Subject: Remote-controlled rescue buoy for beach and harbour stations

We supply lifeguard stations and harbour crews. They lose time, and sometimes a swimmer of their own, getting a float to someone in trouble. We want a powered rescue buoy that is thrown into the water and steered by radio to the casualty, who holds on and is towed ashore. We expect to sell 400 a year.

It must work however it lands, because nobody can turn it over out there. It carries one person of 65 kg in the water, with a steady pull of at least 70 N, and runs out empty at 4 m/s or more. One charge must last an hour at a mean draw of 500 W. Radio control has to reach 400 m, and the drive must stop if the link is lost.

It has to stow in a locker 1,000 x 950 x 300 mm and weigh no more than 18 kg, so that one lifeguard can carry and throw it. Crews will haul it out by whatever they can grab. It lives in sun, sand and salt water, and must meet IP67. If the shell is pierced it must still float and hold the casualty's head up. No finger may reach a moving part, to ISO 13857. We want red and green side lights.

Our stations run 22.2 V lithium packs, with chargers of 25.2 V and 15 A. Charging should not need the buoy opened, and a pack must be changeable ashore with hand tools.

The works cost should stay under 2,600 euros, tooling spread over three years.

The maker will be a marine equipment firm with its own machine shop, sheet metal and assembly. It has the usual suppliers for plastics, rubber, castings, forgings, composites, finishing and electronics.

# The design

**What the water and the crew ask**

Four cases size the buoy:

- Running out empty at 4 m/s, floating high.
- Towing a person who weighs it down.
- Being hauled out by a guard: 15 kg x 9.81 = 147 N.
- Lying 1 m under water: 9.8 kPa on every cover.

"However it lands" decides the layout.

**Working either way up**

| Layout | Verdict |
|---|---|
| One pair of thrusters and a self-righting hull | A flat raft 0.86 m wide is as stable upside down as upright. Loses. |
| One pair on the middle plane | By estimate the empty buoy floats with that plane above the water, so at least half of each propeller would run in air. Loses. |
| Two pairs, one on each face | By estimate the lower pair is in the water whichever face is up. Chosen. |

The float is a U, so the casualty lies between the legs or holds a side handle. Each leg carries a thruster above and one below, with axes 66 mm from the middle plane and 600 mm apart across the buoy. Unequal thrust steers it, so there are no rudders. A motion sensor tells the board which face is up. The price is a pair that idles on the way out.

**A hull that floats when holed**

| Hull | At 400 a year |
|---|---|
| Injection-moulded halves, joined | Two very large tools and a long seam to keep tight |
| Glass-fibre laminate | Cheap tools, but much handwork, and it chips when thrown |
| Rotationally moulded polyethylene | One modest tool, no seam, handles moulded in. Chosen. |

The cost aim settles this. The wall is 4 mm HDPE. The handles are hollow bars of 29 mm. With a 65 kg person's whole weight on one, each root takes 319 N on a lever of up to 55 mm; over a modulus of 1,740 mm³ that is 10 MPa, about half of HDPE's yield when cool. Sun softens it, so the handles must be load-tested hot.

Rigid foam fills both sides: 2 x 0.385 kg at 35 kg/m³ is 22 litres, or 216 N of lift. The buoy weighs 147 N, so 69 N is left with the shell flooded. A head held out of the water needs about 50 N.

Rotomoulding scatters its dimensions. The 60 blind inserts move with the shrinkage, so hatch, thruster plates and lamps have slots instead of round holes. No screw passes through the wall.

**Four thrusters, alike but for the hand of the propeller**

A sealed motor needs a shaft seal that sand wears out. I let the motor run flooded: its stator is potted, the bearing is ceramic and the bush is plastic. There is no gearbox.

- Speed: 370 rpm/V x 22.2 V = 8,200 rpm unloaded.
- Torque: 60 / (2π x 370) = 0.0258 N m/A, so 27 A gives 0.7 N m and 43 A gives 1.1 N m. Drag inside the motor takes an estimated 0.07 N m.
- Propeller: 68 mm across, 66 mm pitch. At 6,300 rpm the pitch speed is 6.9 m/s, which leaves room for slip at 4 m/s.
- Thrust, by estimate: 78 N each at rest, and 32 N each at 5 m/s, where the buoy drags about 50 N.

The shaft's weakest section that carries torque is the 6 mm clip groove: 16 x 1.1 N m / (π x 6³ mm³) = 26 MPa, or 78 MPa with a notch factor of 3; 316 yields at about 120 MPa in shear. Thrust acts 41 mm above the mounting plate. Astern is the worse way: 78 N x 41 mm over the 11.5 mm from the foot's aft edge to its two M4 screws puts 280 N on the pair; one screw yields at 1.8 kN even in A4-50.

Port and starboard propellers are of opposite hand, so their torques cancel.

**Fingers, rope and hauling hands**

Rings at the duct's inlet leave slots of 5.1 mm, 10.6 mm from the blades. The outlet grille leaves 5.5 mm, 11 mm away. For people of 14 and over, ISO 13857 asks for 10 mm behind a slot of up to 6 mm. The propeller's smooth hub comes nearer, to about 9 mm.

Outside these, eight 3 mm rods run from a cowl at the stern to a holder in front. If the hauling load spreads over four rods, each sees 37 N x 195 mm / 4 over 2.65 mm³, or 680 MPa with its ends free to turn, which hard-drawn wire takes, at a strength of over 1,000 MPa. One rod alone would bend. The rods must grow to 5 mm, which adds 0.7 kg: one alone then sees 154 N x 195 mm / 4 over 12.3 mm³, or 610 MPa. The lift left with the shell flooded falls to about 60 N.

**Power and cables**

The pack holds 555 Wh. It measures 74 x 115 mm, a diagonal of 137 mm, so it passes upright through a 150 mm opening in the bow. A socket in the hatch takes the charger.

Four drives draw 108 A, and 172 A for 2 s; the pack gives 150 A, and 250 A for 10 s. Current runs through a 150 A fuse, a 200 A contactor and a 50 A fuse for each drive. Losing the radio link opens the contactor. The radio sits on a bracket in the middle plane, which by estimate stays above the water either way up while the buoy is empty.

The feeds run through a conduit in the foam. A sponge bulkhead in each leg and a plug in the conduit keep a leak at a thruster away from the battery. Each feed has 150 mm of slack, so a thruster lifts out and is unplugged above its window.

**Pieces and processes**

| Pieces | Material | Process | What it asks |
|---|---|---|---|
| Hull | HDPE | rotational moulding | draft, rounded corners, slots in what mates |
| Duct, outlet guard, foot, propellers | PBT-GF30 | injection moulding | draft, even walls; 800 to 1,600 a year pay for tools |
| Cowl, rod holder | ASA, for the sun | injection moulding | draft, grooves open upward |
| Stator base, can, nose, cable bush | aluminium 6061-T6, anodised | turning, milling | round outlines |
| Shaft, propeller hub | stainless 316 | turning | milled flat and slot |
| Hatch, thruster plates | aluminium 5052-H32, the plates anodised | laser, countersinking | flat sheet |
| Battery frame and clamp | aluminium 5052-H32 | laser, bending | constant thickness |
| Cleats | stainless 316 | laser, bending | constant thickness |
| Guard rods | hard-drawn stainless 316 wire | bending, threading | one hook, threads at both ends |
| Rod keepers | stainless 316 | laser, tapping | flat sheet |
| Gaskets | closed-cell EPDM sponge | die cutting | stop sleeves set the squeeze |
| Main board | FR4 | etching, placing | flat, on four standoffs |

Motors, controllers, pack, lamps, radio, contactor and fuses are bought.

**Assembly and service**

1. Mould the hull round its inserts, saw the openings, lay conduits and bulkheads, and pour the foam.
2. Build each thruster on its plate and try it on the bench.
3. Plug it in and screw it down with five screws; fit cleats and guard.
4. Lower the battery frame through the hatch, then pack and clamp.
5. Close the hatch with eight screws.

**Check against the brief**

| Target | Verdict |
|---|---|
| 1,000 x 950 x 300 mm | Met: 893 x 861 x 271 mm, over handles and socket cap |
| 18 kg | Met: 15 kg, or 15.7 kg with 5 mm rods |
| Thrown into the water | To be tested with the pack in: hull, guards, socket cap and battery frame |
| Works either way up | To be tested: there are thrusters on both faces, but the lower blades' tips are only 32 mm below the middle plane |
| 4 m/s; 70 N pull with a 65 kg person | To be tested; the estimates pass |
| One hour at 500 W | Met with a new, warm pack: 555 Wh, 11 % in hand. Missed once age or cold takes more than a tenth: the pack must grow, or the buyer say when to replace it. At full current on two drives it lasts 28 minutes, and on all four 14 |
| 400 m of radio | To be tested, also with a person weighing the buoy down: if the aerial dips under, the drives stop, and each face needs an aerial of its own |
| Stops on lost link | Met: the contactor opens |
| Floats when pierced | To be tested; 69 N of lift is left, or about 60 N with 5 mm rods, and a head takes 50 N |
| IP67 | To be tested |
| ISO 13857 | Met at the blades for people of 14 and over: 5.5 mm slots, over 10 mm away. Missed for younger children, who need 20 mm. Missed at the propeller's smooth hub, which turns about 9 mm behind the slots. One more ring at each end of the duct must close the slots to 4 mm or less, which need only 2 mm behind them for both ages; it costs some thrust, to be measured |
| Side lights | Met deck up; missed upside down, when they are under water. Each leg needs a second lamp on its underside, in the other colour, switched by the motion sensor and low enough that the buoy does not stand on it ashore; that adds two seats to the hull tool |
| Hauled out anywhere | Missed on a single rod, which bends; to be tested with four rods sharing the load, and at cowl and handles |
| Sun, sand and salt | To be tested. The bare aluminium hatch corrodes at its 316 screws and must be anodised; the motor's maker must show how the rotor's 430 steel is coated |
| 22.2 V, station charger, pack change | Met: charging socket in the hatch; eight screws and two thumb screws. The buyer must confirm that the stations' packs and plugs fit |
| 2,600 euros | Not costed: to be done before release, with seven injection tools besides the hull's. One hull tool, four like thrusters, bought motors and plain sheet parts serve it |

Still open: four plate gaskets that must keep the sea out, until the IP67 test; and a clamp that braces the battery frame against the hatch opening only through rubber, until the throwing test.

The model that follows still has the wider slots, the 3 mm rods, the bare hatch and lights on one face only. All four changes hold up its release, the slots first, because a child's finger could reach the blades.

design.py (build123d, millimetres) builds the pieces and their assembly, and ends with product, the parts list, where each made piece names the folder of its shop programs. Its other words: bodies: what moves as one, the first standing still; joins: how the copies of a body hold; joints: a tree, each at 0 in the pose drawn; cables: drawn only; order: each copy with the way it comes from, and how far; show: about six seconds of the product at work; yearly: how many are made in a year; spec: the ratings, loads, sizes and flows of such a product; drives: what moves each axis; tools: tool points with their payload; balances: it walks, flies, swims or balances. Part 1 of 3:

FILE: design.py
import functools
import math

from build123d import *


# ---------------------------------------------------------------- Hull
# Its origin lies at the stern, on the centre line and the parting plane; x runs to the bow, y to port.
MID = 115  # parting plane above the floor
WALL = 4
LEAN = math.tan(math.radians(1.5))  # draft of the hull
LEG_Y = 300
# Sections of the tube from the port stern to the bow: inner edge x, y; outer edge x, y; height above and below the parting; fullness inside and outside
TUBE = [
    (-12, 235, -12, 365, 118, 118, 2.8, 2.8),
    (145, 231, 145, 369, 109, 109, 2.8, 2.8),
    (290, 227, 290, 373, 101, 101, 2.8, 2.8),
    (383, 222, 420, 377, 93, 90, 2.6, 2.5),
    (438, 196, 578, 341, 84, 79, 2.4, 2.2),
    (454, 132, 733, 260, 75, 79, 2.3, 2.1),
    (453, 64, 838, 130, 72, 90, 2.3, 2.0),
    (452, 0, 893, 0, 70, 96, 2.3, 2.0),
]
TUBE_STEPS = (4, 6, 10, 14, 14, 10, 8)  # lofted sections from each row to the next
BELLY, SUMP, SUMP_R, SUMP_SLOPE = 80, 90, 60, 30  # flat underside, and the sump under the equipment bay
DECK = 132  # flat top of the hump
HUMP_X, HUMP_HALF, HUMP_SIDE_R, HUMP_SIDE_SLOPE = 606, 108, 250, 0.74
HUMP_FRONT, HUMP_FRONT_R, HUMP_FRONT_SLOPE = 772, 620, 1.3
HUMP_AFT, HUMP_AFT_RUN, HUMP_AFT_RISE = 453, 220, 186  # the aft facet is a quarter ellipse that rises from the inside of the U
HUMP_LIMIT = 230  # the hump's flanks roll into the parting line within a section of this height
SCALLOP_X, SCALLOP_Y, SCALLOP_R = 443, 358, 470
HANDLE = [(341, 340), (366, 418), (477, 411), (512, 330)]
HANDLE_D, HANDLE_BEND, HANDLE_BLEND = 29, 38, 14
GRIP_AT, GRIP_SIZE, GRIP_ANGLE, GRIP_BLEND = (709, 216), (96, 38), -49, 8  # hand slot through the bow
# The round recess inside the port leg would lock the mould: the vent's hole there is sawn out, and a recessed plug is spun into it
DIMPLE_AT, DIMPLE_TURN, DIMPLE_D, DIMPLE_DEPTH, DIMPLE_RIM_R, DIMPLE_WALL = (389, 221.2), 10, 24, 11.5, 2, 3
RIM, FLOOR = 70, 18  # heights of a trough
TROUGH_HALF, FLOOR_HALF, TROUGH_END, TROUGH_R, TROUGH_CORNER = 43, 32, 267, 4, 8
STEP_X, STEP_LEAN = 289, math.tan(math.radians(20))  # the step that the rod holder lies against
SADDLE_TOP, SADDLE_R = 94, 38  # the crown under the rod holder
# A blind insert is moulded in at each screw, flush with the face. The wall closes over it: no screw hole passes through, and none is drilled
INSERTS, INSERT_L = {3: 6.5, 4: 8}, {3: 6.5, 4: 7.5}  # by thread: diameter and length
INSERT_FLOOR, INSERT_DOME, INSERT_GROOVE, INSERT_GROOVE_Z = 1.5, {3: 3, 4: 3.8}, 1, (1, 1.5, 2.5, 3)  # the melt keys into a groove above the domed end: its depth, and its corners under the face
SEAT_R, SEAT_GAPS, OPENING_CHAMFER = 2.5, (0.8, 2.5), 2.5  # the floors of the seats are rounded; the gaps round the hatch and a lamp; the opening's lead-in
# The inserts move with the hull's shrinkage, so hatch, plates and lamps have slots that point to a fixed point: the middle of the pattern, or on a plate the middle of its aft two screws
SCATTER, SCATTER_SHARE = 0.4, 0.008  # a screw travels each way by so much, and by that share of its distance from the fixed point
SLOT_W, SLOT_HEAD = 4.5, 9  # for a countersunk M4
COVE, RIM_CHAMFERS, RIM_POOL = 3.5, (1.5, 1.8), 0.2  # inside, the melt pools in the corners, and round the hatch and the other seats
BOSS_FLARE, BOSS_R = {3: (1.3, 1.5), 4: (0.9, 1.1)}, {3: 2.3, 4: 3.2}  # it heaps up over each insert, less at the rounded tip and more at the root
WEB = (19, 7, 48)  # width, depth and slope of the web that it forms from a flank boss to the wall
RIDGE, RIDGE_Z = [(43, 8, 7.7), (50, 7.6, 7.8), (55, 5.9, 5.6), (60, 7.6, 8.2)], 67  # over each insert of a cleat it fills the narrow rim from wall to wall: y, half width and depth from that height
WINDOW_X, WINDOW_D = (94, 106, 118, 130), 34  # four hole-saw cuts in each trough's floor, under the plate: room for the speed controller and its plugs
LAMP_HOLE = 6  # for a lamp's lead
GASKET_T, GASKET_GAP = 5, 3  # closed-cell sponge under hatch and plates, free and squeezed
STOP_D, STOP_GRIP = (4.3, 7), 0.2  # at each screw a sleeve as high as the gap sticks in the sponge, and stands on the insert
RING_CORD, RING_GROOVE = 1.5, (1.8, 1.2)  # O-rings: width and depth of the groove, for 20 % of squeeze

# ---------------------------------------------------------------- Hatch and lamps
HATCH_X, HATCH_D, HATCH_T = 631, 194, 3
HATCH_SCREW_R, HATCH_SCREWS, OPENING_D = 89, 8, 150
SEAT = DECK - HATCH_T - GASKET_GAP  # floor of the hatch's recess
BUTTON_AT, BUTTON_D, BUTTON_THREAD, BUTTON_DEPTH = (33, 43), 32, 28, 26
DISPLAY_SIZE, DISPLAY_BODY = (30, 53), (24, 46)
SOCKET_AT, SOCKET_FLANGE, SOCKET_PITCH, SOCKET_D = (29, -43), 28, 21, 20
SOCKET_SEAL_T, SOCKET_SEAL_GAP, SOCKET_FLANGE_T, CAP_Z, CAP_THREAD = 2, 1.6, 2.5, 8, 7
VENT_AT, VENT_THREAD = (45, -19), 12  # behind the socket's cap
SEALING_WASHERS = {3: (5, 7, 0.6, 0.8), 18: (22, 25, 1.5, 2)}  # thread: bore, outside and thickness of the steel ring, and the rubber cord inside it
LAMP_X, LAMP_Z, LAMP_SIZE, LAMP_PITCH = 388, 86.5, (84, 44), 70
LAMP_BASE_H, LAMP_SCREW_SEAT, LENS_TOP, LENS_H, LENS_RIBS, LENS_RIB_H = 7, 6, (47, 8), 22, 9, 0.3
LAMP_SLOT = (3.4, 6.2)  # widths for a screw's shank and head
LAMP_LEAD, GROMMET_HEAD, GROMMET_GAP = (4, 8), (9, 1), 0.8  # diameter and length or thickness; the grommet is squeezed by 20 % both ways

# ---------------------------------------------------------------- Drives
# A drive's pieces have their origin at the stern of the leg: the guard and the plate on the parting plane, the thruster on its shaft.
AXIS_Z = 66
PLATE_X, PLATE_HALF, PLATE_T, PLATE_R = (46, 261), 25, 4, 4
PLATE_Z = FLOOR + GASKET_GAP
PLATE_TOP = PLATE_Z + PLATE_T
WIDE_END, WIDE_HALF = 146, 30  # under the pod, plate and gasket are wider: it gives the window a land of 13
PLATE_SCREWS = [(52, 24), (52, -24), (157, 13), (157, -13), (238, 0)]  # the aft two stand under the cowl, clear of duct and pod
PLATE_DATUM = (PLATE_SCREWS[0][0], 0)  # the slots point here, so that the aft two lie across and take the thrust
CONTROLLER, CONTROLLER_X = (40, 25, 8), 118  # the speed controller is bonded under the plate, which the water cools
# It carries two sockets back to back, for the motor's plug aft and the feed's plug ahead
SOCKETS, SOCKETS_X, SOCKETS_Z, SOCKET_DEPTH = (18, 23, 10), 121, 8.5, 8
PHASE_PLUG, PHASE_PITCH, FEED_PLUG = (21, 20, 8.6), 6, (21, 18, 8.6)
FOOT_SCREWS, FOOT_FLAT, FLAT_END = (55, 65), 17, 77.5  # the foot is screwed to a flat under the stator base
FOOT_X, FOOT_WIDTH, FOOT_FLANGE, FOOT_WALL = (51, 121), 31, 39, 2.5
POD_R, CAN_X, CAN_BORE, NOSE_THREAD = 24, (77, 122), 41, 42
FLATS, FLATS_X, FLATS_R = 16, (88, 113), 23.6
DRAIN_X, DRAIN_ANGLES, DRAIN_D = 86, (-30, 30), 2  # they empty the lower cans
CAN_SCREW_X, CAN_SCREW_ANGLES, CAN_NOTCH = 81.5, (-115, 115), (14, 14)
FLOOD_X, FLOOD_ANGLES, FLOOD_D = 100, (-135, 135), 3
NOSE_ARC, NOSE_TIP_R, NOSE_SPIGOT, NOSE_BORES = 32, 14, 7, ((38, 128), (24, 138))
# Inside the pod and under the cowl
BASE_X, BASE_AFT_R, BASE_CONE_END, PILOT_D, PILOT_L = 48, 18, 74, 19, 3
SPIGOT_END, STATOR_X, TUBE_END, TUBE_D, BUSH_D, BUSH_CHAMFER = 85, (92, 118), 119, 14, 10, 0.4
BEARING_BORE, BEARING_D, BEARING_L, RACE_DS = 8, 16, 5, (10.6, 13.2)  # ball bearing 688 takes the thrust both ways; the inner and the outer ring's faces end at these diameters
CLIP_GROOVE, CLIP_D, CLIP_T, CLIP_ROOM = (6, 0.75), 12, 0.7, (14, 1.5)  # DIN 6799, one at each side of the inner ring; the room round it in the base
LIP_T, LIP_PLAY = 1.4, 0.1  # the duct's hub holds the outer ring in its seat
LEAD_X, LEAD_SLOT, LEAD_FLOOR, LEAD_D, LEAD_CIRCLE = 84, 10, 10, 3.7, 3  # the motor's three leads of 4 mm2
# The cable bush is a potting cup, screwed into the plate on a sealing washer; its ends are heights above the parting plane
# Its mouth lies open under the plate for the pour. Three close holes in its floor dam the resin, and hold the leads 1.5 apart and 2 off the wall.
SLEEVE_SPAN, SLEEVE_THREAD, SLEEVE_HEAD, SLEEVE_BORE, SLEEVE_DEPTH, LEAD_HOLE = (PLATE_Z, 40), 18, 25, 14, 16, 3.8
STATOR_D, ROTOR_D, ROTOR_X = 30, 36.5, (91, 126)
ROTOR_RING = 1.75  # the iron behind the magnets carries all their flux, and keeps it out of the aluminium can
SHAFT_D, SHAFT_X, SHAFT_SHOULDER, SHAFT_FLAT, SHAFT_THREAD = 7.95, (7, 134), 19.5, 3.4, 6
ROTOR_GAP, ROTOR_SCREW_X, PIN_X, PIN_D, PIN_L, WASHER_T = 0.5, 130, 32, 3, 12, 1.6
PROP_R, PROP_PITCH, BLADES, BLADE_SWEEP = 34, 66, 3, 68  # at top speed it takes the motor's rated torque at 6300 rpm
HUB_X, HUB_R, HUB_WALL = (17.5, 35.5), 15, 2.5
# The propeller is moulded over a steel hub. The nut, at 2 N m, clamps the hub's floor to the shaft's shoulder; the pin lies free in a slot of the hub, and only drives it
CORE_D, CORE_BORE, CORE_HOLE, CORE_COVERED, CORE_SLOT = 13, 8, 6.1, 29, (30, PIN_D + 0.1)  # the plastic ends at that x; floor and width of the slot
CORE_GROOVE_X, CORE_GROOVE_D = (21.5, 23.5), 11  # it keys the plastic, and so does a knurl ahead of it
# Sections of a blade from its trailing to its leading edge: tip radius, thickness at the root and at the tip
BLADE = [(28, 1.2, 1.1), (32.3, 2.3, 1.3), (33.7, 3.1, 1.5), (34, 3.7, 1.7), (34, 4, 1.8), (34, 4, 1.8), (33.7, 3.6, 1.6), (32.3, 2.8, 1.4), (28, 1.4, 1.2)]
DUCT_X, DUCT_R, DUCT_WALL, STRUT_X, THROAT_X = (15, 47), PROP_R + 1, 4, 38, 44
# The inlet's struts and rings are foils: round-nosed, thickest at the throat, and thin at their tails; the duct's hub narrows aft with them
STRUT_T, INLET_RING_T, HUB_TAIL_R = (3.6, 1.4), (1.6, 1), 17.4
OUTLET_X, OUTLET_TIP, OUTLET_TIP_R, OUTLET_WALL = 8.5, 3, 9, 2
# These rings leave slots of 5.5 at most, 10 or more from the blades, to ISO 13857; those of the outlet thin toward their noses
INLET_RINGS, OUTLET_RINGS, FINGER_RING_T = (24, 30.5), (21.5, 28.9), (2, 1.2)
HUB_SCREW_R, LUG_R, LUG_D, LUG_L = 13, 43.5, 6.6, 10
LUG_ANGLES, LUG_SEAT = (35, 145, 250, 290), 11  # the outlet guard's screws; their heads are sunk to that x, clear of the cowl

# ---------------------------------------------------------------- Guards
SHELL = 2.5
SLANT = math.tan(math.radians(1))  # draft of the mouldings
# Arches: x, half width at the rim, top, height of the centre, fullness
COWL = [(2, 55, 110.5, 60, 2.2), (40, 57.5, 114.5, 60, 2.1), (63, 57.5, MID, 60, 2.1)]
HOLDER = [(257, 62, 103.5, 40, 2.2), (268, 62, 104, 35, 2.3), (304, 62, 100.5, 0, 2.8)]
COWL_BAND, INLET_R, ARCH_R, ROD_WALL, HOLDER_WALL = 5, 39, 58, 3, 2
COWL_RECESS, STERN_WALL, OUTLET_R = 2.5, 2.5, DUCT_R + 1.5  # the stern wall is set in, so that the heads of its screws lie ahead of the hull's stern
# The cowl stands on the rim, free of the duct. On each side a long screw clamps its stern wall to a cleat, and runs on through the cleat's front lug to pin its rib
COWL_RIB, COWL_SCREW, COWL_HOLE = (50, 52), (44.8, 79), 4.5  # x at the rim; y and z
CLEAT_X, CLEAT_Y, CLEAT_HOLE, CLEAT_EDGE = (19, 38), 49, 3.6, 3.5  # its two screws into the rim
CLEAT_L, CLEAT_H, CLEAT_T, CLEAT_LUG_R, CLEAT_LUG_HOLE = 42, 13.5, 3, 4, 4.2
ROD_D, ROD_CHAMFER, ROD_HOLE, ROD_X = 3, 0.4, 3.5, (54, 263.5)
# Both ends of a rod are threaded M3. Aft it is screwed into a keeper, which floats in a slot of the cowl as far as the hull's length scatters
ROD_THREADS, KEEPER_X, KEEPER_T, KEEPER_W = (6, 6.5), 54.5, 3, 6
HOOK_L, HOOK_R, HOOK_POCKET, HOOK_SEAT = 11.5, 3, (4.8, 3.2), 6  # in front it lies in a groove on the holder, and is hooked down through a boss to a lock nut
ROD_R, ROD_ANGLE = 43, 19.5  # aft ends: evenly round the shaft
ROD_FRONT = [(-44, 90.5), (-34, 97.5), (-21, 102.5), (-7, 104.5), (7, 104.5), (21, 102.5), (34, 97.5), (44, 90.5)]
ROD_AFT = [(ROD_R * math.sin(turn), AXIS_Z + ROD_R * math.cos(turn)) for turn in (math.radians(ROD_ANGLE * (k - 3.5)) for k in range(len(ROD_FRONT)))]
CROWN_SCREW, FLANK_SCREW, FLANK_SEAT = (285, 102), (272, 51), 76  # x and top; x and y; height of the counterbore's floor

# ---------------------------------------------------------------- Equipment bay
# Its origin lies under the middle of the hatch, on the parting plane. The aft wall is turned by 180 degrees.
SHEET, BEND_R = 2, 2
BAY_FLOOR = WALL - SUMP
BOSS_D, BOSS_H, BOSS_INSERT = 24, 10, (8.5, 8)  # spin-welded into the sump, so that no screw passes through the hull
MAT_SIZE, MAT_T, MAT_SQUEEZE = (72, 110), 5, 0.2
FRAME_Z = (BAY_FLOOR + BOSS_H, 90)
BATTERY, PAD_T = (74, 115, 155), 6
MAIN_PLUG, MAIN_PLUG_AT, CHARGE_PLUG, CHARGE_PLUG_AT = (16, 32, 16), (-20, 33), (10.2, 5.2, 14), (-20, -43)  # QS10 and XT30, half their length in the battery
LINER, LINER_T, LINER_Z = (102, 140), 4, 9  # foam between each wall's screws and the battery
FRAME_IN, GUIDE_L, GUIDE_Z = 40.5, 18, (-44, 64)
FRAME_OUT, FRAME_HALF = FRAME_IN + SHEET, BATTERY[1] / 2 + 0.3 + SHEET
SOLE_END, SOLE_HALF, SOLE_HOLE, SOLE_SCREWS = 14, 42, 6, [(26, 30), (26, -30)]  # the soles turn inward, where a driver reaches them through the hatch
LEDGE_END, SHELF_END, LEDGE_HALF, CLAMP_SCREW_X = 63, 137, 25, 51.5
CLAMP_T, CLAMP_HALF, CLAMP_END, CLAMP_TOP, CLAMP_HOLE = 4, 12, 69.5, 122, 9  # its ends stay 7 under the hatch; it floats 2.5 each way on its screws
BUMPER_T, BUMPER_WALL, BUMPER_R = 8, 4, 5  # a rubber collar on each end stands in the hatch opening, 0.6 off its edge, and braces the top of the frame
MAT_Z = FRAME_Z[0] + SHEET
BATTERY_TOP = MAT_Z + MAT_T - MAT_SQUEEZE + BATTERY[2]
# All that carries the drives' current is on the aft wall, away from the compass: depth, width and height; y and z in the bay
FUSE, FUSE_AT, CONTACTOR, CONTACTOR_AT, BUS, BUS_AT = (28, 24, 44), (41, 52), (40, 40, 46), (36, -18), (52, 36, 60), (-18, -10)
# Fuses stand in the top of the distribution block, half sunk: size, and places from the wall and from its middle
BRANCH_FUSE, BRANCH_FUSES, PRECHARGE_FUSE, PRECHARGE_AT = (12, 9.4, 25), [(x, y) for x in (16, 31) for y in (-7, 7)], (3.6, 11, 16), (44, 9)
TAB_T, TAB_REACH, STUD_Z = 4, 6, 12
BOARD, BOARD_T, BOARD_R, BOARD_PITCH, BOARD_Z, STANDOFF_L = (92, 66), 1.6, 3, (82, 56), 46, 8
GNSS, GNSS_X, RECEIVER, RECEIVER_X, MODULE_PITCH = (30, 30, 14), 119, (24, 30, 10), 87, 39
BRACKET_LEG, BRACKET_HOLES = 22, [(17, -14), (-17, -14)]  # the aerial bracket lies in the parting plane, which is above the water either way up
# Plugs on the main board, by their middle
PLUGS = {
    "supply": (29, 27), "satellite": (10, 27), "radio": (-10, 27), "display": (-29, 27), "contactor": (-26, -27), "lower satellite": (26, -27),
    "port lamp": (40, 13), "port lower": (40, 0), "port upper": (40, -13), "starboard lamp": (-40, 13), "starboard lower": (-40, 0), "starboard upper": (-40, -13),
    "port leak": (26, -20), "starboard leak": (-20, 20),
}  # fmt: skip
# A bulkhead of closed-cell sponge, 1.5 to 3 larger all round than the leg's inside, shuts each leg's thruster windows off from the bay: half width, half height, fullness
BULKHEAD, BULKHEAD_X, BULKHEAD_T, BULKHEAD_GRIP = (71.5, 97, 2.7), 307, 20, 1  # it grips the conduit by so much a side
LEAK_STRIP, LEAK_Y = (170, 10, 1), 10  # a leak sensor lies upright on its aft face, which is the leg's lowest place either way up
# The foam is poured through the hatch against the bulkhead, one side at a time, with the hull standing on that shoulder.
FOAM_BOW, FOAM_TILT = 895, 24  # its free face meets the centre line here, at this angle; it is drawn flat
FOAM_SHRINK, FOAM_CLEAR = 0.7, 1.5  # it does not bond to polyethylene, and cures so far off the wall; it is drawn further off round handles, seats and bosses
# The conduits are laid first, each with a draw cord, and tied at lamp hole and hatch for the pour: corners, radius of the bend, diameter, wall
CONDUIT = ([(BULKHEAD_X - 10, 282, 0), (515, 282, 0), (515, 150, 0)], 85, 25, 2)
# A rubber plug seals the leads in the conduit's bay end, each in a hole of its own: outward and upward from the axis
CONDUIT_SEAL, SEAL_GRIP, FEED_OUT, LINE_OUT = (15, 3), 0.5, 3.2, 7.3  # length inside and of the flange; oversize a side
MAIN_D, FEED_D, CHARGE_D, LINE_D, THIN_D = 8, 5.2, 3.4, 2.5, 2  # silicone leads of 16, 6 and 2.5 mm2, a signal line, and leads of 0.5 mm2
LAMP_CONDUIT, LAMP_CONDUIT_ANGLE = ([(0, 0, -WALL - FOAM_SHRINK), (0, 0, -42), (220, 0, -42)], 30, 10, 1.5), 45  # from the lamp's seat

SIDES = (1, -1)
DRIVES = [Location((0, side * LEG_Y, 0), (roll, 0, 0)) for side in SIDES for roll in (0, 180)]  # port upper and lower, starboard upper and lower
LAMP_WAYS = [Location((LAMP_X, side * LEG_Y, LAMP_Z), -side * LAMP_CONDUIT_ANGLE) for side in SIDES]
UP = (Align.CENTER, Align.CENTER, Align.MIN)
DOWN = (Align.CENTER, Align.CENTER, Align.MAX)
AHEAD = (Align.MIN, Align.CENTER, Align.CENTER)
FLIP = Rot(180, 0, 0)
TO_BOW, TO_STERN = Rot(0, 90, 0), Rot(0, -90, 0)  # turn z forward and aft

HATCH_HOLES = [(spot.position.X, spot.position.Y) for spot in PolarLocations(HATCH_SCREW_R, HATCH_SCREWS)]
SOCKET_HOLES = [(SOCKET_AT[0] + a * SOCKET_PITCH / 2, SOCKET_AT[1] + b * SOCKET_PITCH / 2) for a in SIDES for b in SIDES]
HUB_HOLES = [(spot.position.X, spot.position.Y) for spot in PolarLocations(HUB_SCREW_R, 4, 45)]
LUGS = [(LUG_R * math.cos(math.radians(angle)), LUG_R * math.sin(math.radians(angle))) for angle in LUG_ANGLES]
LEADS = [(LEAD_X + spot.position.X, spot.position.Y) for spot in PolarLocations(LEAD_CIRCLE, 3)]
SOLE_HOLES = [(side * x, y) for side in SIDES for x, y in SOLE_SCREWS]
UNIT_HOLES = [(-y, z + end * (size[2] / 2 + TAB_REACH)) for size, (y, z) in ((FUSE, FUSE_AT), (CONTACTOR, CONTACTOR_AT), (BUS, BUS_AT)) for end in SIDES]
BOARD_HOLES = [(a * BOARD_PITCH[0] / 2, b * BOARD_PITCH[1] / 2) for a in SIDES for b in SIDES]
STANDOFF_HOLES = [(y, BOARD_Z + z) for y, z in BOARD_HOLES]
RECEIVER_HOLES, GNSS_HOLES = ([(x, side * MODULE_PITCH / 2) for side in SIDES] for x in (RECEIVER_X, GNSS_X))
CLINCH = {3: (4.2, 6.3, 1.5), 4: (5.4, 7.9, 2)}  # thread: hole, body and height of a self-clinching nut
HOLDER_INSERTS = [(CROWN_SCREW[0], 0, SADDLE_TOP), *((FLANK_SCREW[0], side * FLANK_SCREW[1], RIM) for side in SIDES)]
CLEAT_INSERTS = [(x, side * CLEAT_Y, RIM) for side in SIDES for x in CLEAT_X]
DIMPLE = Location((*DIMPLE_AT, 0), -DIMPLE_TURN) * Rot(90, 0, 0)  # it looks out of the hull
BOSS_PLACES = {
    4: [Pos(HATCH_X + x, y, SEAT) for x, y in HATCH_HOLES] + [drive * Pos(x, y, FLOOR) for drive in DRIVES for x, y in PLATE_SCREWS],
    3: [Pos(LAMP_X + end * LAMP_PITCH / 2, side * LEG_Y, LAMP_Z) for side in SIDES for end in SIDES] + [drive * Pos(spot) for drive in DRIVES for spot in HOLDER_INSERTS],
}
INSERT_PLACES = {**BOSS_PLACES, 3: BOSS_PLACES[3] + [drive * Pos(spot) for drive in DRIVES for spot in CLEAT_INSERTS]}


# ================================================================ Hull
def blend(a, b, size):
    """The larger of a and b, with the corner between them rounded over that size."""
    return max(a, b) + max(size - abs(a - b), 0) ** 3 / (6 * size * size)


def hump_height(x, y):
    """The hump: a flat deck with two conical flanks, a sloping front and a rounded aft facet."""
    flank = HUMP_SIDE_SLOPE * (math.hypot(x - HUMP_X, abs(y) + HUMP_SIDE_R - HUMP_HALF) - HUMP_SIDE_R)
    run = min((x - HUMP_AFT) / HUMP_AFT_RUN, 1)
    aft = DECK - HUMP_AFT_RISE * math.copysign(math.sqrt(abs(run * (2 - run))), run)
    drop = blend(blend(0, flank, 10), HUMP_FRONT_SLOPE * (x - HUMP_FRONT + y * y / (2 * HUMP_FRONT_R)), 20)
    return DECK - blend(drop, aft, 16 + 0.6 * min(drop, 80))


def skin_section(row, face):
    """Points of one section, from its inner edge over the top (face 1) or the bottom (face -1) to its outer edge."""
    xi, yi, xo, yo, above, below, n_in, n_out = row
    count, points = 56 if face > 0 else 28, []
    inward = Vector(xi - xo, yi - yo).normalized()
    for k in range(count + 1):
        turn = math.pi * k / count
        c, s, n = math.cos(turn), math.sin(turn) * (k < count), n_in if 2 * k < count else n_out
        reach = (abs(c) ** n + s**n) ** (-1 / n)
        across, rise = (1 - reach * c) / 2, reach * s
        p = Vector(xi + (xo - xi) * across, yi + (yo - yi) * across) - inward * (c * rise * above * LEAN)
        if face > 0:
            z = blend(above * rise, -blend(-hump_height(p.X, p.Y), -HUMP_LIMIT * rise, 30), 28 * rise) if rise else 0
        else:
            z = -blend(-below * rise, -BELLY - max(abs(p.Y) - HUMP_HALF, 0) ** 2 / 120, 8)
        scallop = SCALLOP_Y + (p.X - SCALLOP_X) ** 2 / (2 * SCALLOP_R) - z * LEAN
        points.append(Vector(p.X, math.copysign(-blend(-abs(p.Y), -scallop, 5), p.Y), face * z))
    return points


@functools.cache
def skin_net(face):
    """The sections all round the U, on smooth curves through the rows of TUBE."""
    rows = TUBE + [(xi, -yi, xo, -yo, *rest) for xi, yi, xo, yo, *rest in TUBE[-2::-1]]
    places = list(range(len(rows)))
    curves = [Edge.make_spline([(k, *row[i : i + 2]) for k, row in enumerate(rows)], parameters=places).geom_adaptor() for i in (0, 2, 4, 6)]
    stations = [k + j / steps for k, steps in enumerate(TUBE_STEPS + TUBE_STEPS[::-1]) for j in range(steps)] + places[-1:]
    return [skin_section([v for curve in curves for v in curve.Value(at).Coord()[1:]], face) for at in stations]


def inset(net, face, depth):
    """The same sections, moved inward square to the skin."""

    def moved(i, j):
        along = net[min(i + 1, len(net) - 1)][j] - net[max(i - 1, 0)][j]
        across = net[i][j + 1] - net[i][j - 1] if 0 < j < len(net[i]) - 1 else Vector(0, 0, -face if j else face)
        normal = along.cross(across) * face
        return net[i][j] - (normal if 0 < i < len(net) - 1 else Vector(0, normal.Y, normal.Z)).normalized() * depth

    return [[moved(i, j) for j in range(len(net[i]))] for i in range(len(net))]


def skin(depth):
    """The U with its hump and scallops, lofted at that depth under the outside."""

    def half(points):
        ends = [Vector(0, 0, b.Z - a.Z) for a, b in (points[:2], points[-2:])]  # upright at the parting plane
        return Edge.make_spline(points, ends, parameters=list(range(len(points))), scale=False)

    top, bottom = (inset(skin_net(face), face, depth) for face in SIDES)
    return Solid.make_loft([Wire([half(a), half([a[-1], *b[-2:0:-1], a[0]])]) for a, b in zip(top, bottom)])


def handle(depth):
    """The port handle: a round bar in the parting plane."""
    with BuildLine() as path:
        FilletPolyline(*HANDLE, radius=HANDLE_BEND)
    line = path.wires()[0]
    with BuildPart() as bar:
        with BuildSketch(Plane(line @ 0, x_dir=(0, 0, 1), z_dir=line % 0)):
            Circle(HANDLE_D / 2 - depth)
        sweep(path=line)
    return bar.part


def grip_slot(depth):
    """The hand slot, with draft from the parting plane to both faces."""
    with BuildPart() as grip:
        for z in (-100, 0, 100):
            with BuildSketch(Plane.XY.offset(z)):
                Ellipse(*(size / 2 + depth + 2 * LEAN * abs(z) for size in GRIP_SIZE))
        loft(ruled=True)
    return grip.part


def guard_seat(depth):
    """What the mould takes off a leg for one guard, grown by that depth: all above the rim, but for the saddle under the rod holder."""
    step = STEP_X + depth * math.hypot(1, STEP_LEAN)
    with BuildPart() as above:
        with BuildSketch(Plane.XZ) as side:
            Polygon((-30, RIM - depth), (step - depth * STEP_LEAN, RIM - depth), (step + 70 * STEP_LEAN, RIM + 70), (-30, RIM + 70), align=None)
            if depth:
                fillet(side.vertices().sort_by(Axis.X)[2], depth + 0.3)
        extrude(amount=90, both=True)
        with BuildSketch(Plane.YZ.offset(-40)):
            with Locations((0, SADDLE_TOP - SADDLE_R)):
                Circle(SADDLE_R - depth)
        extrude(amount=STEP_X + 80, mode=Mode.SUBTRACT)
        if depth:
            fillet(above.edges(Select.NEW).filter_by(lambda edge: edge.center().X > 0), depth)
    return above.part


def trough(depth):
    """The trough for one thruster, grown by that depth."""
    floor, top, slope = FLOOR - depth, RIM + 50, (TROUGH_HALF - FLOOR_HALF) / (RIM - FLOOR)
    with BuildPart() as channel:
        with BuildSketch(Plane.YZ.offset(-30)):
            side = [(FLOOR_HALF + slope * (z - FLOOR) + depth * math.hypot(1, slope), z) for z in (floor, top)]
            Polygon(*side, *[(-y, z) for y, z in side[::-1]], align=None)
        extrude(amount=TROUGH_END + 50)
        split(bisect_by=Plane((TROUGH_END + depth, 0, RIM), z_dir=(1, 0, -LEAN)), keep=Keep.BOTTOM)
        fillet(channel.edges().filter_by(lambda e: e.center().X > TROUGH_END - 5 and FLOOR < e.center().Z < top - 1), TROUGH_CORNER + depth)
        fillet(channel.edges().filter_by(lambda e: e.center().X > 0 and e.center().Z < floor + 0.1), TROUGH_R + depth)
    return channel.part


def recesses(depth):
    """The seats of hatch and lamps, grown by that depth, with the chamfers that they leave inside."""
    pool = RIM_POOL if depth else 0
    with BuildPart() as sunk:
        with BuildSketch(Plane((HATCH_X, 0, SEAT))):
            Circle(HATCH_D / 2 + SEAT_GAPS[0] + pool)
        extrude(amount=12, taper=-3)
        for side in SIDES:
            with BuildSketch(Plane((LAMP_X, side * LEG_Y, LAMP_Z))):
                SlotOverall(*(size + 2 * (SEAT_GAPS[1] + pool) for size in LAMP_SIZE))
            extrude(amount=20, taper=-8)
        fillet(sunk.edges().filter_by(lambda edge: min(abs(edge.center().Z - floor) for floor in (LAMP_Z, SEAT)) < 0.01), SEAT_R)
    *others, hatch = [offset(seat, depth) if depth else seat for seat in sunk.solids().sort_by(Axis.Z)]
    return zip(([hatch], others), RIM_CHAMFERS)


def hollows(depth):
    """The guards' seats, the troughs and the stern, grown by that depth, each with the cove that it leaves inside."""
    with BuildPart() as stern:
        with BuildSketch(Plane.XZ):
            Polygon((depth, 0), (depth + 130 * LEAN, 130), (-40, 130), (-40, -130), (depth + 130 * LEAN, -130), align=None)
        extrude(amount=400, both=True)
    return [([drive * part for drive in DRIVES], COVE) for part in (guard_seat(depth), trough(depth))] + [([stern.part], COVE - 0.5)]


def sump(depth):
    """The shallow cone under the equipment bay, at that depth under the outside."""
    with BuildPart() as cone:
        radius, slope, height = SUMP_R - depth * math.tan(math.radians(SUMP_SLOPE / 2)), math.tan(math.radians(SUMP_SLOPE)), 2 * (SUMP - BELLY)
        with Locations((HATCH_X, 0, depth - SUMP)):
            Cone(radius, radius + height / slope, height, align=UP)
    return cone.part


def insert_body(thread, above=0):
    """An insert's outside, drawn at the root of its knurl; above adds the holder that carries it in the mould."""
    radius, length = INSERTS[thread] / 2, INSERT_L[thread]
    groove = [(radius - deep, -z) for deep, z in zip((0, INSERT_GROOVE, INSERT_GROOVE, 0), INSERT_GROOVE_Z)]
    with BuildPart() as insert:
        with BuildSketch(Plane.XZ):
            Polygon((0, above), (radius, above), *groove, (radius, -length), (0, -length), align=None)
        revolve(axis=Axis.Z)
        fillet(insert.edges().sort_by(Axis.Z)[0], INSERT_DOME[thread])
    return insert.part


def insert_bosses(thread, depth):
    """The room of the inserts of one size, or at that depth the bosses that close over them; those of the cleats lie under ridges."""
    if not depth:
        return [place * insert_body(thread, 1) for place in INSERT_PLACES[thread]]
    (slim, flare), radius = BOSS_FLARE[thread], INSERTS[thread] / 2 + depth
    with BuildPart() as boss:
        with Locations((0, 0, 1)):
            Cone(radius - slim, radius + flare, 1 + INSERT_L[thread] + depth, align=DOWN)
        fillet(boss.edges().sort_by(Axis.Z)[0], depth + BOSS_R[thread])
    return [place * boss.part for place in BOSS_PLACES[thread]]


def melt_webs():
    """Inside, the melt bridges the gap from each boss under the rim to the wall."""
    with BuildPart() as webs:
        with BuildSketch(Plane.XZ.offset(-FLANK_SCREW[1])):
            with Locations((FLANK_SCREW[0], RIM)):
                Trapezoid(*WEB, rotation=180, align=(Align.CENTER, Align.MIN))
        extrude(amount=-WEB[0])
        for x in CLEAT_X:
            for y, *radii in RIDGE:
                with BuildSketch(Plane.XZ.offset(-y)):
                    with Locations((x, RIDGE_Z)):
                        Ellipse(*radii)
            loft(ruled=True)
    return [drive * side for drive in DRIVES for web in webs.solids() for side in (web, web.mirror(Plane.XZ))]


@functools.cache
def hull_body(depth, clear=0):
    """The hull as one solid: its outside at depth 0, and at depth WALL the room inside it, with the coves that the melt leaves; clear moves all but the skin further in."""
    tube, bar, grip, well, coved = skin(depth), handle(depth + clear), grip_slot(depth + clear), sump(depth), depth == WALL
    seats, sunk, webs = recesses(depth + clear), hollows(depth + clear), melt_webs()
    large, small = insert_bosses(4, depth + clear), insert_bosses(3, depth + clear)
    with BuildPart() as body:
        add(tube, clean=False)
        add([bar, bar.mirror(Plane.XZ)], clean=False)
        fillet(body.edges(Select.NEW), HANDLE_BLEND + depth)
        with Locations([Location((GRIP_AT[0], side * GRIP_AT[1], 0), side * GRIP_ANGLE) for side in SIDES]):
            add(grip, clean=False, mode=Mode.SUBTRACT)
        fillet(body.edges(Select.NEW), GRIP_BLEND - depth)
        add(well, clean=False)
        for tools, size in seats:
            add(tools, clean=False, mode=Mode.SUBTRACT)
            if coved:
                rims = Compound(body.edges(Select.NEW))
                chamfer(body.edges(Select.LAST).filter_by(lambda edge: rims.distance_to(edge @ 0.5) < 0.001), size)
        for tools, cove in sunk:
            add(tools, clean=False, mode=Mode.SUBTRACT)
            if coved:
                fillet(body.edges(Select.NEW).filter_by(lambda edge: edge.center().X > 0), cove)
        add(large, clean=False, mode=Mode.SUBTRACT)
        if coved:
            fillet(body.edges(Select.NEW), COVE - 1)
        add(small, clean=False, mode=Mode.SUBTRACT)
        if coved:
            add(webs, clean=False, mode=Mode.SUBTRACT)
    return body.part


def hull_holes():
    """Place and diameter of the round holes that are cut through the wall; each place looks out of the hull."""
    lamps = [(Pos(LAMP_X, side * LEG_Y, LAMP_Z), LAMP_HOLE) for side in SIDES]
    return [(Pos(HATCH_X, 0, SEAT), OPENING_D), (DIMPLE, DIMPLE_D + 2 * DIMPLE_WALL), *lamps]


def window():
    """What the hole saw takes out of a trough's floor."""
    with BuildPart() as cuts:
        with BuildSketch(Plane.XY.offset(FLOOR - WALL - 1)):
            with Locations([(x, 0) for x in WINDOW_X]):
                Circle(WINDOW_D / 2)
        extrude(amount=WALL + 2)
    return cuts.part


def make_hull():
    # The outside and the room are knitted into one wall in the middle of the hatch opening.
    vents = [Wire.make_circle(10, Plane((HATCH_X, 0, SEAT - depth))) for depth in (0, WALL)]
    faces = [Face.extrude(vents[0].edge(), (0, 0, -WALL))]
    for depth, vent in zip((0, WALL), vents):
        faces += [face.make_holes([vent]) if face.geom_type == GeomType.PLANE and face.is_inside(vent @ 0) else face for face in hull_body(depth).faces()]
    windows = [drive * window() for drive in DRIVES]
    lead_in = Solid.make_cone(OPENING_D / 2 - 1, OPENING_D / 2 + OPENING_CHAMFER + 1, OPENING_CHAMFER + 2, Plane((HATCH_X, 0, SEAT - OPENING_CHAMFER - 1)))
    with BuildPart() as hull:
        hull.part = Solid(Shell(faces))
        add([place * Solid.make_cylinder(d / 2, WALL + 4, Plane.XY.offset(-WALL - 2)) for place, d in hull_holes()], clean=False, mode=Mode.SUBTRACT)
        add(windows, clean=False, mode=Mode.SUBTRACT)
        add(lead_in, clean=False, mode=Mode.SUBTRACT)
    return hull.part


def make_hull_plug():
    with BuildPart() as plug:
        Cylinder(DIMPLE_D / 2 + DIMPLE_WALL, DIMPLE_DEPTH + DIMPLE_WALL, align=DOWN)
        Cone(DIMPLE_D / 2 - 1, DIMPLE_D / 2, DIMPLE_DEPTH, align=DOWN, mode=Mode.SUBTRACT)
        fillet(plug.edges(Select.LAST).filter_by(GeomType.CIRCLE), DIMPLE_RIM_R)
    return plug.part


def make_bulkhead():
    """It lies flat, with the leg's y as its x."""
    wide, high, n = BULKHEAD
    turns = [2 * math.pi * k / 32 for k in range(33)]
    rim = [Vector(wide * math.cos(turn), high * math.sin(turn)) / (abs(math.cos(turn)) ** n + abs(math.sin(turn)) ** n) ** (1 / n) for turn in turns]
    with BuildPart() as bulkhead:
        with BuildSketch():
            with BuildLine():
                for k in range(0, len(rim) - 1, 2):
                    ThreePointArc(*rim[k : k + 3])
            make_face()
            with Locations((CONDUIT[0][0][1] - LEG_Y, 0)):
                Circle(CONDUIT[2] / 2 - BULKHEAD_GRIP, mode=Mode.SUBTRACT)
        extrude(amount=BULKHEAD_T)
    return bulkhead.part


def make_leak_sensor():
    with BuildPart() as strip:
        with BuildSketch():
            RectangleRounded(*LEAK_STRIP[:2], 2, rotation=90)
        extrude(amount=-LEAK_STRIP[2])
    return strip.part


def make_conduit_seal():
    (length, flange), (*_, d, wall) = CONDUIT_SEAL, CONDUIT
    with BuildPart() as seal:
        Cylinder(d / 2 - wall + SEAL_GRIP, length, align=DOWN)
        Cylinder(d / 2, flange, align=UP)
        with GridLocations(2 * FEED_OUT, 2 * FEED_OUT, 2, 2):
            Hole(FEED_D / 2)
        with GridLocations(0, 2 * LINE_OUT, 1, 2):
            Hole(LINE_D / 2)
        with Locations((LINE_OUT, 0)):
            Hole(THIN_D / 2)
    return seal.part


def conduit_body(corners, radius, d, wall=0):
    """A cable way through the foam; solid if it has no wall."""
    with BuildLine() as line:
        FilletPolyline(*corners, radius=radius)
    path = line.wires()[0]
    with BuildPart() as conduit:
        with BuildSketch(Plane(path @ 0, z_dir=path % 0)):
            Circle(d / 2)
            if wall:
                Circle(d / 2 - wall, mode=Mode.SUBTRACT)
        sweep(path=path)
    return conduit.part


def make_conduit():
    return conduit_body(*CONDUIT)


def make_lamp_conduit():
    return conduit_body(*LAMP_CONDUIT)


@functools.cache
def foam_body():
    room, tilt = hull_body(WALL + FOAM_SHRINK, FOAM_CLEAR), math.radians(FOAM_TILT)
    ways = [conduit_body(*CONDUIT[:3]), LAMP_WAYS[0] * conduit_body(*LAMP_CONDUIT[:3])]
    with BuildPart() as foam:
        add(room, clean=False)
        split(bisect_by=Plane((FOAM_BOW, 0, 0), z_dir=(math.sin(tilt), math.cos(tilt), 0)))
        split(bisect_by=Plane.YZ.offset(BULKHEAD_X + BULKHEAD_T))
        add(ways, clean=False, mode=Mode.SUBTRACT)
    return foam.part


def make_port_foam():
    body, plug = foam_body(), Solid.make_cylinder(DIMPLE_D / 2 + DIMPLE_WALL + FOAM_SHRINK, DIMPLE_DEPTH + DIMPLE_WALL + FOAM_SHRINK)
    with BuildPart() as foam:
        add(body, clean=False)
        add(DIMPLE * FLIP * plug, clean=False, mode=Mode.SUBTRACT)
    return foam.part


def make_starboard_foam():
    body = foam_body()
    with BuildPart() as foam:
        add(body, clean=False)
        mirror(about=Plane.XZ, mode=Mode.REPLACE)
    return foam.part


# ================================================================ Hatch
def slot_length(distance):
    """From one end's centre to the other's, for a screw at that distance from the middle of its pattern."""
    return 2 * round(SCATTER + SCATTER_SHARE * distance, 1)


def distances_and_angles(middle, spots):
    return [(math.dist(middle, (x, y)), math.degrees(math.atan2(y - middle[1], x - middle[0]))) for x, y in spots]


def countersunk_slots(middle, spots, thickness):
    """The slots for one pattern of screws, through a sheet that lies on the XY plane."""
    with BuildPart() as slots:
        for distance, angle in distances_and_angles(middle, spots):
            top = Plane(Location((*middle, thickness), angle) * Pos(distance, 0))
            for width, depth, taper in ((SLOT_HEAD, (SLOT_HEAD - SLOT_W) / 2, 45), (SLOT_W, thickness, 0)):
                with BuildSketch(top):
                    SlotCenterToCenter(slot_length(distance), width)
                extrude(amount=-depth, taper=taper)
    return slots.part


def make_hatch():
    slots = countersunk_slots((0, 0), HATCH_HOLES, HATCH_T)
    with BuildPart() as hatch:
        with BuildSketch():
            Circle(HATCH_D / 2)
            RectangleRounded(DISPLAY_BODY[0] + 0.5, DISPLAY_BODY[1] + 0.5, 1, mode=Mode.SUBTRACT)
            with Locations(BUTTON_AT):
                Circle(BUTTON_THREAD / 2 + 0.2, mode=Mode.SUBTRACT)
            with Locations(SOCKET_AT):
                Circle(SOCKET_D / 2 + 0.2, mode=Mode.SUBTRACT)
            with Locations(VENT_AT):
                Circle(VENT_THREAD / 2 + 0.1, mode=Mode.SUBTRACT)
        extrude(amount=HATCH_T)
        add(slots, mode=Mode.SUBTRACT)
        with Locations(Plane.XY.offset(HATCH_T)):
            with Locations(SOCKET_HOLES):
                Hole(1.5)  # M3
    return hatch.part


def make_hatch_gasket():
    with BuildPart() as gasket:
        with BuildSketch():
            Circle(HATCH_D / 2 - SEAT_R + 0.5)
            Circle(OPENING_D / 2 + OPENING_CHAMFER, mode=Mode.SUBTRACT)
            with Locations(HATCH_HOLES):
                Circle((STOP_D[1] - STOP_GRIP) / 2, mode=Mode.SUBTRACT)
        extrude(amount=GASKET_T)
    return gasket.part


def make_power_button():
    with BuildPart() as button:
        Cylinder(BUTTON_D / 2, 3.5, align=UP)
        chamfer(button.edges().sort_by(Axis.Z)[-1], 1.2)
        with BuildSketch(Plane.XY.offset(3.5)):
            Circle(BUTTON_D / 2 - 4)
            Circle(BUTTON_D / 2 - 4.6, mode=Mode.SUBTRACT)
        extrude(amount=-1, mode=Mode.SUBTRACT)
        with BuildSketch():
            Circle(BUTTON_THREAD / 2 + RING_GROOVE[0])
            Circle(BUTTON_THREAD / 2, mode=Mode.SUBTRACT)
        extrude(amount=RING_GROOVE[1], mode=Mode.SUBTRACT)
        Cylinder(BUTTON_THREAD / 2, 16, align=DOWN)
        Box(16, 16, BUTTON_DEPTH, align=DOWN)
    return button.part


def make_power_display():
    with BuildPart() as display:
        with BuildSketch():
            RectangleRounded(*DISPLAY_SIZE, 2)
        extrude(amount=3.5)
        with Locations((0, 0, 3.5)):
            Box(DISPLAY_SIZE[0] - 8, DISPLAY_SIZE[1] - 9, 0.8, align=DOWN, mode=Mode.SUBTRACT)
        with BuildSketch():
            RectangleRounded(*DISPLAY_BODY, 1)
        extrude(amount=-13)
    return display.part


def socket_flange(bore):
    with BuildSketch() as flange:
        RectangleRounded(SOCKET_FLANGE, SOCKET_FLANGE, 2)
        with GridLocations(SOCKET_PITCH, SOCKET_PITCH, 2, 2):
            Circle(1.7, mode=Mode.SUBTRACT)
        Circle(bore / 2, mode=Mode.SUBTRACT)
    return flange.sketch


def make_socket_seal():
    outline = socket_flange(SOCKET_D)
    with BuildPart() as seal:
        extrude(outline, amount=SOCKET_SEAL_T)
    return seal.part


def make_charging_socket():
    outline = socket_flange(SOCKET_D - 2)
    with BuildPart() as socket:
        extrude(outline, amount=SOCKET_FLANGE_T)
        with Locations((0, 0, -16)):
            Cylinder(SOCKET_D / 2, 16 + CAP_Z + CAP_THREAD, align=UP)
        with Locations((0, 0, CAP_Z + CAP_THREAD)):
            Cylinder(SOCKET_D / 2 - 2, 10, align=DOWN, mode=Mode.SUBTRACT)
            with PolarLocations(4, 2):
                with Locations((0, 0, -10)):
                    Cylinder(1.5, 8, align=UP)
    return socket.part


def make_socket_cap():
    with BuildPart() as cap:
        with BuildSketch():
            Circle(12.5)
            with PolarLocations(17, 6):
                Circle(5.3, mode=Mode.SUBTRACT)
        extrude(amount=12)
        Cylinder(12.5, 6, align=UP)
        Cylinder(4, 14.5, align=UP)
        Cylinder(SOCKET_D / 2, CAP_THREAD, align=UP, mode=Mode.SUBTRACT)
    return cap.part


def make_cap_tether():
    """A ring round the socket with its tail; the loop back to the cap's knob is left off"""
    with BuildPart() as tether:
        with BuildSketch():
            Circle(SOCKET_D / 2 + 1.5)
            Circle(SOCKET_D / 2, mode=Mode.SUBTRACT)
        extrude(amount=2)
        with BuildSketch(Plane.XZ):
            Polygon((11, 0), (15, 0), (49, 11), (57, 11), (57, 14), (48, 14), (47, 12.4), (14.6, 2), (11, 2), align=None)
        extrude(amount=1, both=True)
    return tether.part


# ================================================================ Lamps
def make_lamp_base():
    with BuildPart() as base:
        with BuildSketch():
            SlotOverall(*LAMP_SIZE)
        extrude(amount=LAMP_BASE_H)
        for floor, width in zip((0, LAMP_SCREW_SEAT), LAMP_SLOT):
            with BuildSketch(Plane.XY.offset(floor)):
                with GridLocations(LAMP_PITCH, 0, 2, 1):
                    SlotCenterToCenter(slot_length(LAMP_PITCH / 2), width)
            extrude(amount=LAMP_BASE_H, mode=Mode.SUBTRACT)
        Cylinder(GROMMET_HEAD[0] / 2 + 1, GROMMET_GAP, align=UP, mode=Mode.SUBTRACT)
        with Locations((0, 0, GROMMET_GAP)):  # the potted lead
            Cylinder(LAMP_LEAD[0] / 2, LAMP_LEAD[1] + GROMMET_GAP, align=DOWN)
    return base.part


def make_lamp_grommet():
    with BuildPart() as grommet:
        Cylinder(GROMMET_HEAD[0] / 2, GROMMET_HEAD[1], align=UP)
        Cylinder(LAMP_HOLE / 2 + 0.15, WALL + 1, align=DOWN)
        Hole(LAMP_LEAD[0] / 2 - 0.1)
    return grommet.part


def make_lamp_lens():
    with BuildPart() as lens:
        for k in range(2 * LENS_RIBS + 1):
            share = k / (2 * LENS_RIBS)
            with BuildSketch(Plane.XY.offset(share * LENS_H)):
                SlotOverall(*(low - 2 + (high - low + 2) * share**1.1 + 2 * LENS_RIB_H * (k % 2) for low, high in zip(LAMP_SIZE, LENS_TOP)))
        loft(ruled=True)
        with BuildSketch():
            with GridLocations(LAMP_PITCH, 0, 2, 1):
                SlotCenterToCenter(slot_length(LAMP_PITCH / 2), LAMP_SLOT[1])
        extrude(amount=LENS_H, mode=Mode.SUBTRACT)
    return lens.part


# ================================================================ Thruster
def plate_outline():
    with BuildSketch() as outline:
        with Locations((PLATE_X[0], 0)):
            for end, half in ((PLATE_X[1], PLATE_HALF), (WIDE_END, WIDE_HALF)):
                RectangleRounded(end - PLATE_X[0], 2 * half, PLATE_R, align=(Align.MIN, Align.CENTER))
    return outline.sketch

def make_thruster_plate():
    outline, slots = plate_outline(), countersunk_slots(PLATE_DATUM, PLATE_SCREWS, PLATE_T)
    with BuildPart() as plate:
        extrude(outline, amount=PLATE_T)
        add(slots, mode=Mode.SUBTRACT)
        with Locations([Pos(x, 0, 0) * FLIP for x in FOOT_SCREWS]):
            CounterSinkHole(2.25, 4.5, counter_sink_angle=90)
        with Locations((LEAD_X, 0)):
            Hole(SLEEVE_THREAD / 2)  # M18 x 1
    return plate.part


def make_plate_gasket():
    outline = plate_outline()
    with BuildPart() as gasket:
        with BuildSketch():
            add(outline)
            with Locations(((WINDOW_X[0] + WINDOW_X[-1]) / 2, 0)):
                RectangleRounded(WINDOW_X[-1] - WINDOW_X[0] + WINDOW_D, WINDOW_D, WINDOW_D / 2 - 1, mode=Mode.SUBTRACT)
            with Locations(PLATE_SCREWS):
                Circle((STOP_D[1] - STOP_GRIP) / 2, mode=Mode.SUBTRACT)
        extrude(amount=GASKET_T)
    return gasket.part


PHASE_PLUG_X = SOCKETS_X - SOCKETS[0] / 2 + SOCKET_DEPTH - PHASE_PLUG[0] / 2
FEED_PLUG_X = SOCKETS_X + SOCKETS[0] / 2 - SOCKET_DEPTH + FEED_PLUG[0] / 2


def make_speed_controller():
    with BuildPart() as controller:
        with Locations((CONTROLLER_X, 0, PLATE_Z)):
            Box(*CONTROLLER, align=DOWN)
        fillet(controller.edges().filter_by(Axis.Z), 2)
        with Locations((SOCKETS_X, 0, PLATE_Z - CONTROLLER[2])):
            Box(*SOCKETS, align=DOWN)
        for x, (length, width, height) in ((PHASE_PLUG_X, PHASE_PLUG), (FEED_PLUG_X, FEED_PLUG)):
            with Locations((x, 0, SOCKETS_Z)):
                Box(length, width + 0.1, height + 0.1, mode=Mode.SUBTRACT)
    return controller.part


FOOT_Z = (PLATE_TOP - AXIS_Z, -FOOT_FLAT)


def foot_outside():
    """The streamlined foot: flat under the stator base, a saddle under the can."""
    length, middle = FOOT_X[1] - FOOT_X[0], sum(FOOT_X) / 2
    with BuildPart() as can:
        with BuildSketch(Plane.YZ.offset(CAN_X[0] - 2)):
            Circle(POD_R + 0.1)
        extrude(amount=length)
        split(bisect_by=Plane((CAN_X[0] - 0.3, 0, -POD_R), z_dir=(1, 0, 3.5 * SLANT)))
    with BuildPart() as foot:
        with BuildSketch(Plane((middle - 2, 0, FOOT_Z[0]))):
            SlotOverall(length, FOOT_WIDTH)
        extrude(amount=FOOT_Z[1] - FOOT_Z[0], taper=1)
        with BuildSketch(Plane((middle, 0, FOOT_Z[0]))):
            SlotOverall(length + 5, FOOT_FLANGE)
        extrude(amount=FOOT_WALL, taper=1.5)
        add(can.part, mode=Mode.SUBTRACT)
    return foot.part


def make_pod_foot():
    outside, under = foot_outside(), FOOT_Z[1] - FOOT_WALL
    with BuildPart() as foot:
        add(outside)
        with BuildSketch(Plane((sum(FOOT_X) / 2 - 2, 0, FOOT_Z[0]))):
            SlotOverall(FOOT_X[1] - FOOT_X[0] - 2 * FOOT_WALL, FOOT_WIDTH - 2 * FOOT_WALL)
        extrude(amount=under - FOOT_Z[0], taper=1, mode=Mode.SUBTRACT)
        with BuildSketch(Plane((sum(FOOT_SCREWS) / 2, 0, FOOT_Z[0]))):  # a web joins the two bosses
            Rectangle(4, 4)
        extrude(amount=under - FOOT_Z[0], taper=-1)
        with Locations([(x, 0, FOOT_Z[0]) for x in FOOT_SCREWS]):
            Cone(4.1, 4.5, under - FOOT_Z[0], align=UP)
            Cone(2.5, 2.2, FOOT_Z[1] - FOOT_Z[0], align=UP, mode=Mode.SUBTRACT)
    return foot.part


# Turned outlines, as (x, radius), with their lead-in chamfers
BASE_START = BASE_X - PILOT_L
BEARING_END = BASE_START + BEARING_L
BEARING_SEAT = [(BASE_START, BEARING_D / 2 + 0.3), (BASE_START + 0.3, BEARING_D / 2), (BEARING_END, BEARING_D / 2), (BEARING_END, CLIP_ROOM[0] / 2), (BEARING_END + CLIP_ROOM[1], CLIP_ROOM[0] / 2), (BEARING_END + CLIP_ROOM[1], BUSH_D / 2)]
CLIP_GROOVES = [(BASE_START - CLIP_GROOVE[1], BASE_START), (BEARING_END, BEARING_END + CLIP_GROOVE[1])]
BASE_AFT = [(BASE_START, PILOT_D / 2 - 0.55), (BASE_START + 0.5, PILOT_D / 2 - 0.05), (BASE_X, PILOT_D / 2 - 0.05), (BASE_X, BASE_AFT_R), (BASE_CONE_END, POD_R)]
BASE_FRONT = [
    (CAN_X[0] - 0.3, POD_R), (CAN_X[0], POD_R - 0.3), (CAN_X[0], CAN_BORE / 2 - 0.03), (SPIGOT_END - 0.5, CAN_BORE / 2 - 0.03), (SPIGOT_END, CAN_BORE / 2 - 0.53),
    (SPIGOT_END, TUBE_D / 2 + 2), (STATOR_X[0], TUBE_D / 2 + 2), (STATOR_X[0], TUBE_D / 2 - 0.03), (TUBE_END - 0.5, TUBE_D / 2 - 0.03), (TUBE_END, TUBE_D / 2 - 0.53),
]  # fmt: skip
NOSE_START, NOSE_RELIEF = CAN_X[1] - NOSE_SPIGOT, NOSE_THREAD / 2 - 0.8
NOSE_AFT = [(NOSE_START, NOSE_RELIEF), (NOSE_START + 0.8, NOSE_THREAD / 2), (CAN_X[1] - 2, NOSE_THREAD / 2), (CAN_X[1] - 2, NOSE_RELIEF), (CAN_X[1], NOSE_RELIEF), (CAN_X[1], POD_R - 0.5), (CAN_X[1] + 0.5, POD_R)]
NOSE_ROOM = [(NOSE_START, NOSE_BORES[0][0] / 2), (NOSE_BORES[0][1], NOSE_BORES[0][0] / 2), (NOSE_BORES[1][1], NOSE_BORES[1][0] / 2), (NOSE_BORES[1][1], 0)]
NOSE_FULL = CAN_X[1] + 1  # the ogive begins here
NOSE_CENTRE = NOSE_FULL + math.sqrt((NOSE_ARC - NOSE_TIP_R) ** 2 - (NOSE_ARC - POD_R) ** 2)
NOSE_JOIN = (NOSE_CENTRE + (NOSE_CENTRE - NOSE_FULL) * NOSE_TIP_R / (NOSE_ARC - NOSE_TIP_R), (NOSE_ARC - POD_R) * NOSE_TIP_R / (NOSE_ARC - NOSE_TIP_R))
NOSE_TIP = NOSE_CENTRE + NOSE_TIP_R
SHAFT = [(SHAFT_X[0], 2.3), (SHAFT_X[0] + 0.7, SHAFT_THREAD / 2), (SHAFT_SHOULDER - 2, SHAFT_THREAD / 2), (SHAFT_SHOULDER - 2, 2.3), (SHAFT_SHOULDER, 2.3), (SHAFT_SHOULDER, SHAFT_D / 2 - 0.2), (SHAFT_SHOULDER + 0.2, SHAFT_D / 2), (SHAFT_X[1] - 0.5, SHAFT_D / 2), (SHAFT_X[1], SHAFT_D / 2 - 0.5)]
HEAD_R, HEAD_SEAT = SLEEVE_HEAD / 2, PLATE_TOP + SEALING_WASHERS[SLEEVE_THREAD][2]
SLEEVE_LOW = [(SLEEVE_SPAN[0], SLEEVE_THREAD / 2 - 0.6), (SLEEVE_SPAN[0] + 0.6, SLEEVE_THREAD / 2), (HEAD_SEAT, SLEEVE_THREAD / 2), (HEAD_SEAT, HEAD_R - 0.3), (HEAD_SEAT + 0.3, HEAD_R)]
SLEEVE_HIGH = [(SLEEVE_SPAN[1] - 0.5, HEAD_R), (SLEEVE_SPAN[1], HEAD_R - 0.5)]
SLEEVE_FLOOR, SLEEVE_FLATS, SLEEVE_FLATS_L = SLEEVE_SPAN[0] + SLEEVE_DEPTH, 22, 5
SLEEVE_CUP = [(SLEEVE_SPAN[0], SLEEVE_BORE / 2 + 0.3), (SLEEVE_SPAN[0] + 0.3, SLEEVE_BORE / 2), (SLEEVE_FLOOR, SLEEVE_BORE / 2)]
SLEEVE_HOLES = [(y, LEAD_X - x) for x, y in LEADS]
CORE_MOUTH = [(HUB_X[1], CORE_BORE / 2 + 0.4), (HUB_X[1] - 0.4, CORE_BORE / 2), (SHAFT_SHOULDER, CORE_BORE / 2), (SHAFT_SHOULDER, CORE_HOLE / 2)]
CORE_GROOVE = [(CORE_GROOVE_X[0], CORE_D / 2), (CORE_GROOVE_X[0], CORE_GROOVE_D / 2), (CORE_GROOVE_X[1], CORE_GROOVE_D / 2), (CORE_GROOVE_X[1], CORE_D / 2)]
CORE_END = [(HUB_X[1] - 0.4, CORE_D / 2), (HUB_X[1], CORE_D / 2 - 0.4)]


def round_pod(angle, x, radius):
    """A place on the pod at that angle from the top, looking outward."""
    return Rot(angle, 0, 0) * Pos(x, 0, radius)


def tapped(d, pitch, thread, drilled):
    """A blind tapped hole below z = 0: the thread at its major diameter, then the drill and its point."""
    core = (d - pitch) / 2
    with BuildPart() as hole:
        with BuildSketch(Plane.XZ):
            Polygon((0, 1), (d / 2, 1), (d / 2, -thread), (core, -thread), (core, -drilled), (0, -drilled - 0.6 * core), align=None)
        revolve(axis=Axis.Z)
    return hole.part


M3_DEPTHS, M4_DEPTHS = (8, 9.5), (8.2, 9.6)  # thread and drill


def make_stator_base():
    m3, m4 = tapped(3, 0.5, *M3_DEPTHS), tapped(4, 0.7, *M4_DEPTHS)
    with BuildPart() as base:
        with BuildSketch():
            Polygon(*BEARING_SEAT[::-1], *BASE_AFT, *BASE_FRONT, (TUBE_END, BUSH_D / 2 + BUSH_CHAMFER), (TUBE_END - BUSH_CHAMFER, BUSH_D / 2), align=None)
        revolve(axis=Axis.X)
        with Locations((FLAT_END, 0, -FOOT_FLAT)):
            Box(40, 2 * POD_R, 10, align=(Align.MAX, Align.CENTER, Align.MAX), mode=Mode.SUBTRACT)
        with BuildSketch(Plane.XY.offset(-LEAD_FLOOR)):
            SlotCenterPoint((LEAD_X + 4, 0), (LEAD_X, 0), LEAD_SLOT)
        extrude(amount=-POD_R, mode=Mode.SUBTRACT)
        with Locations([round_pod(180, x, FOOT_FLAT) for x in FOOT_SCREWS]):
            add(m4, mode=Mode.SUBTRACT)
        with Locations([Pos(BASE_X, y, z) * TO_STERN for y, z in HUB_HOLES] + [round_pod(angle, CAN_SCREW_X, CAN_BORE / 2) for angle in CAN_SCREW_ANGLES]):
            add(m3, mode=Mode.SUBTRACT)
    return base.part


CAN_THREAD_L, CAN_SINK = 7, 7.2
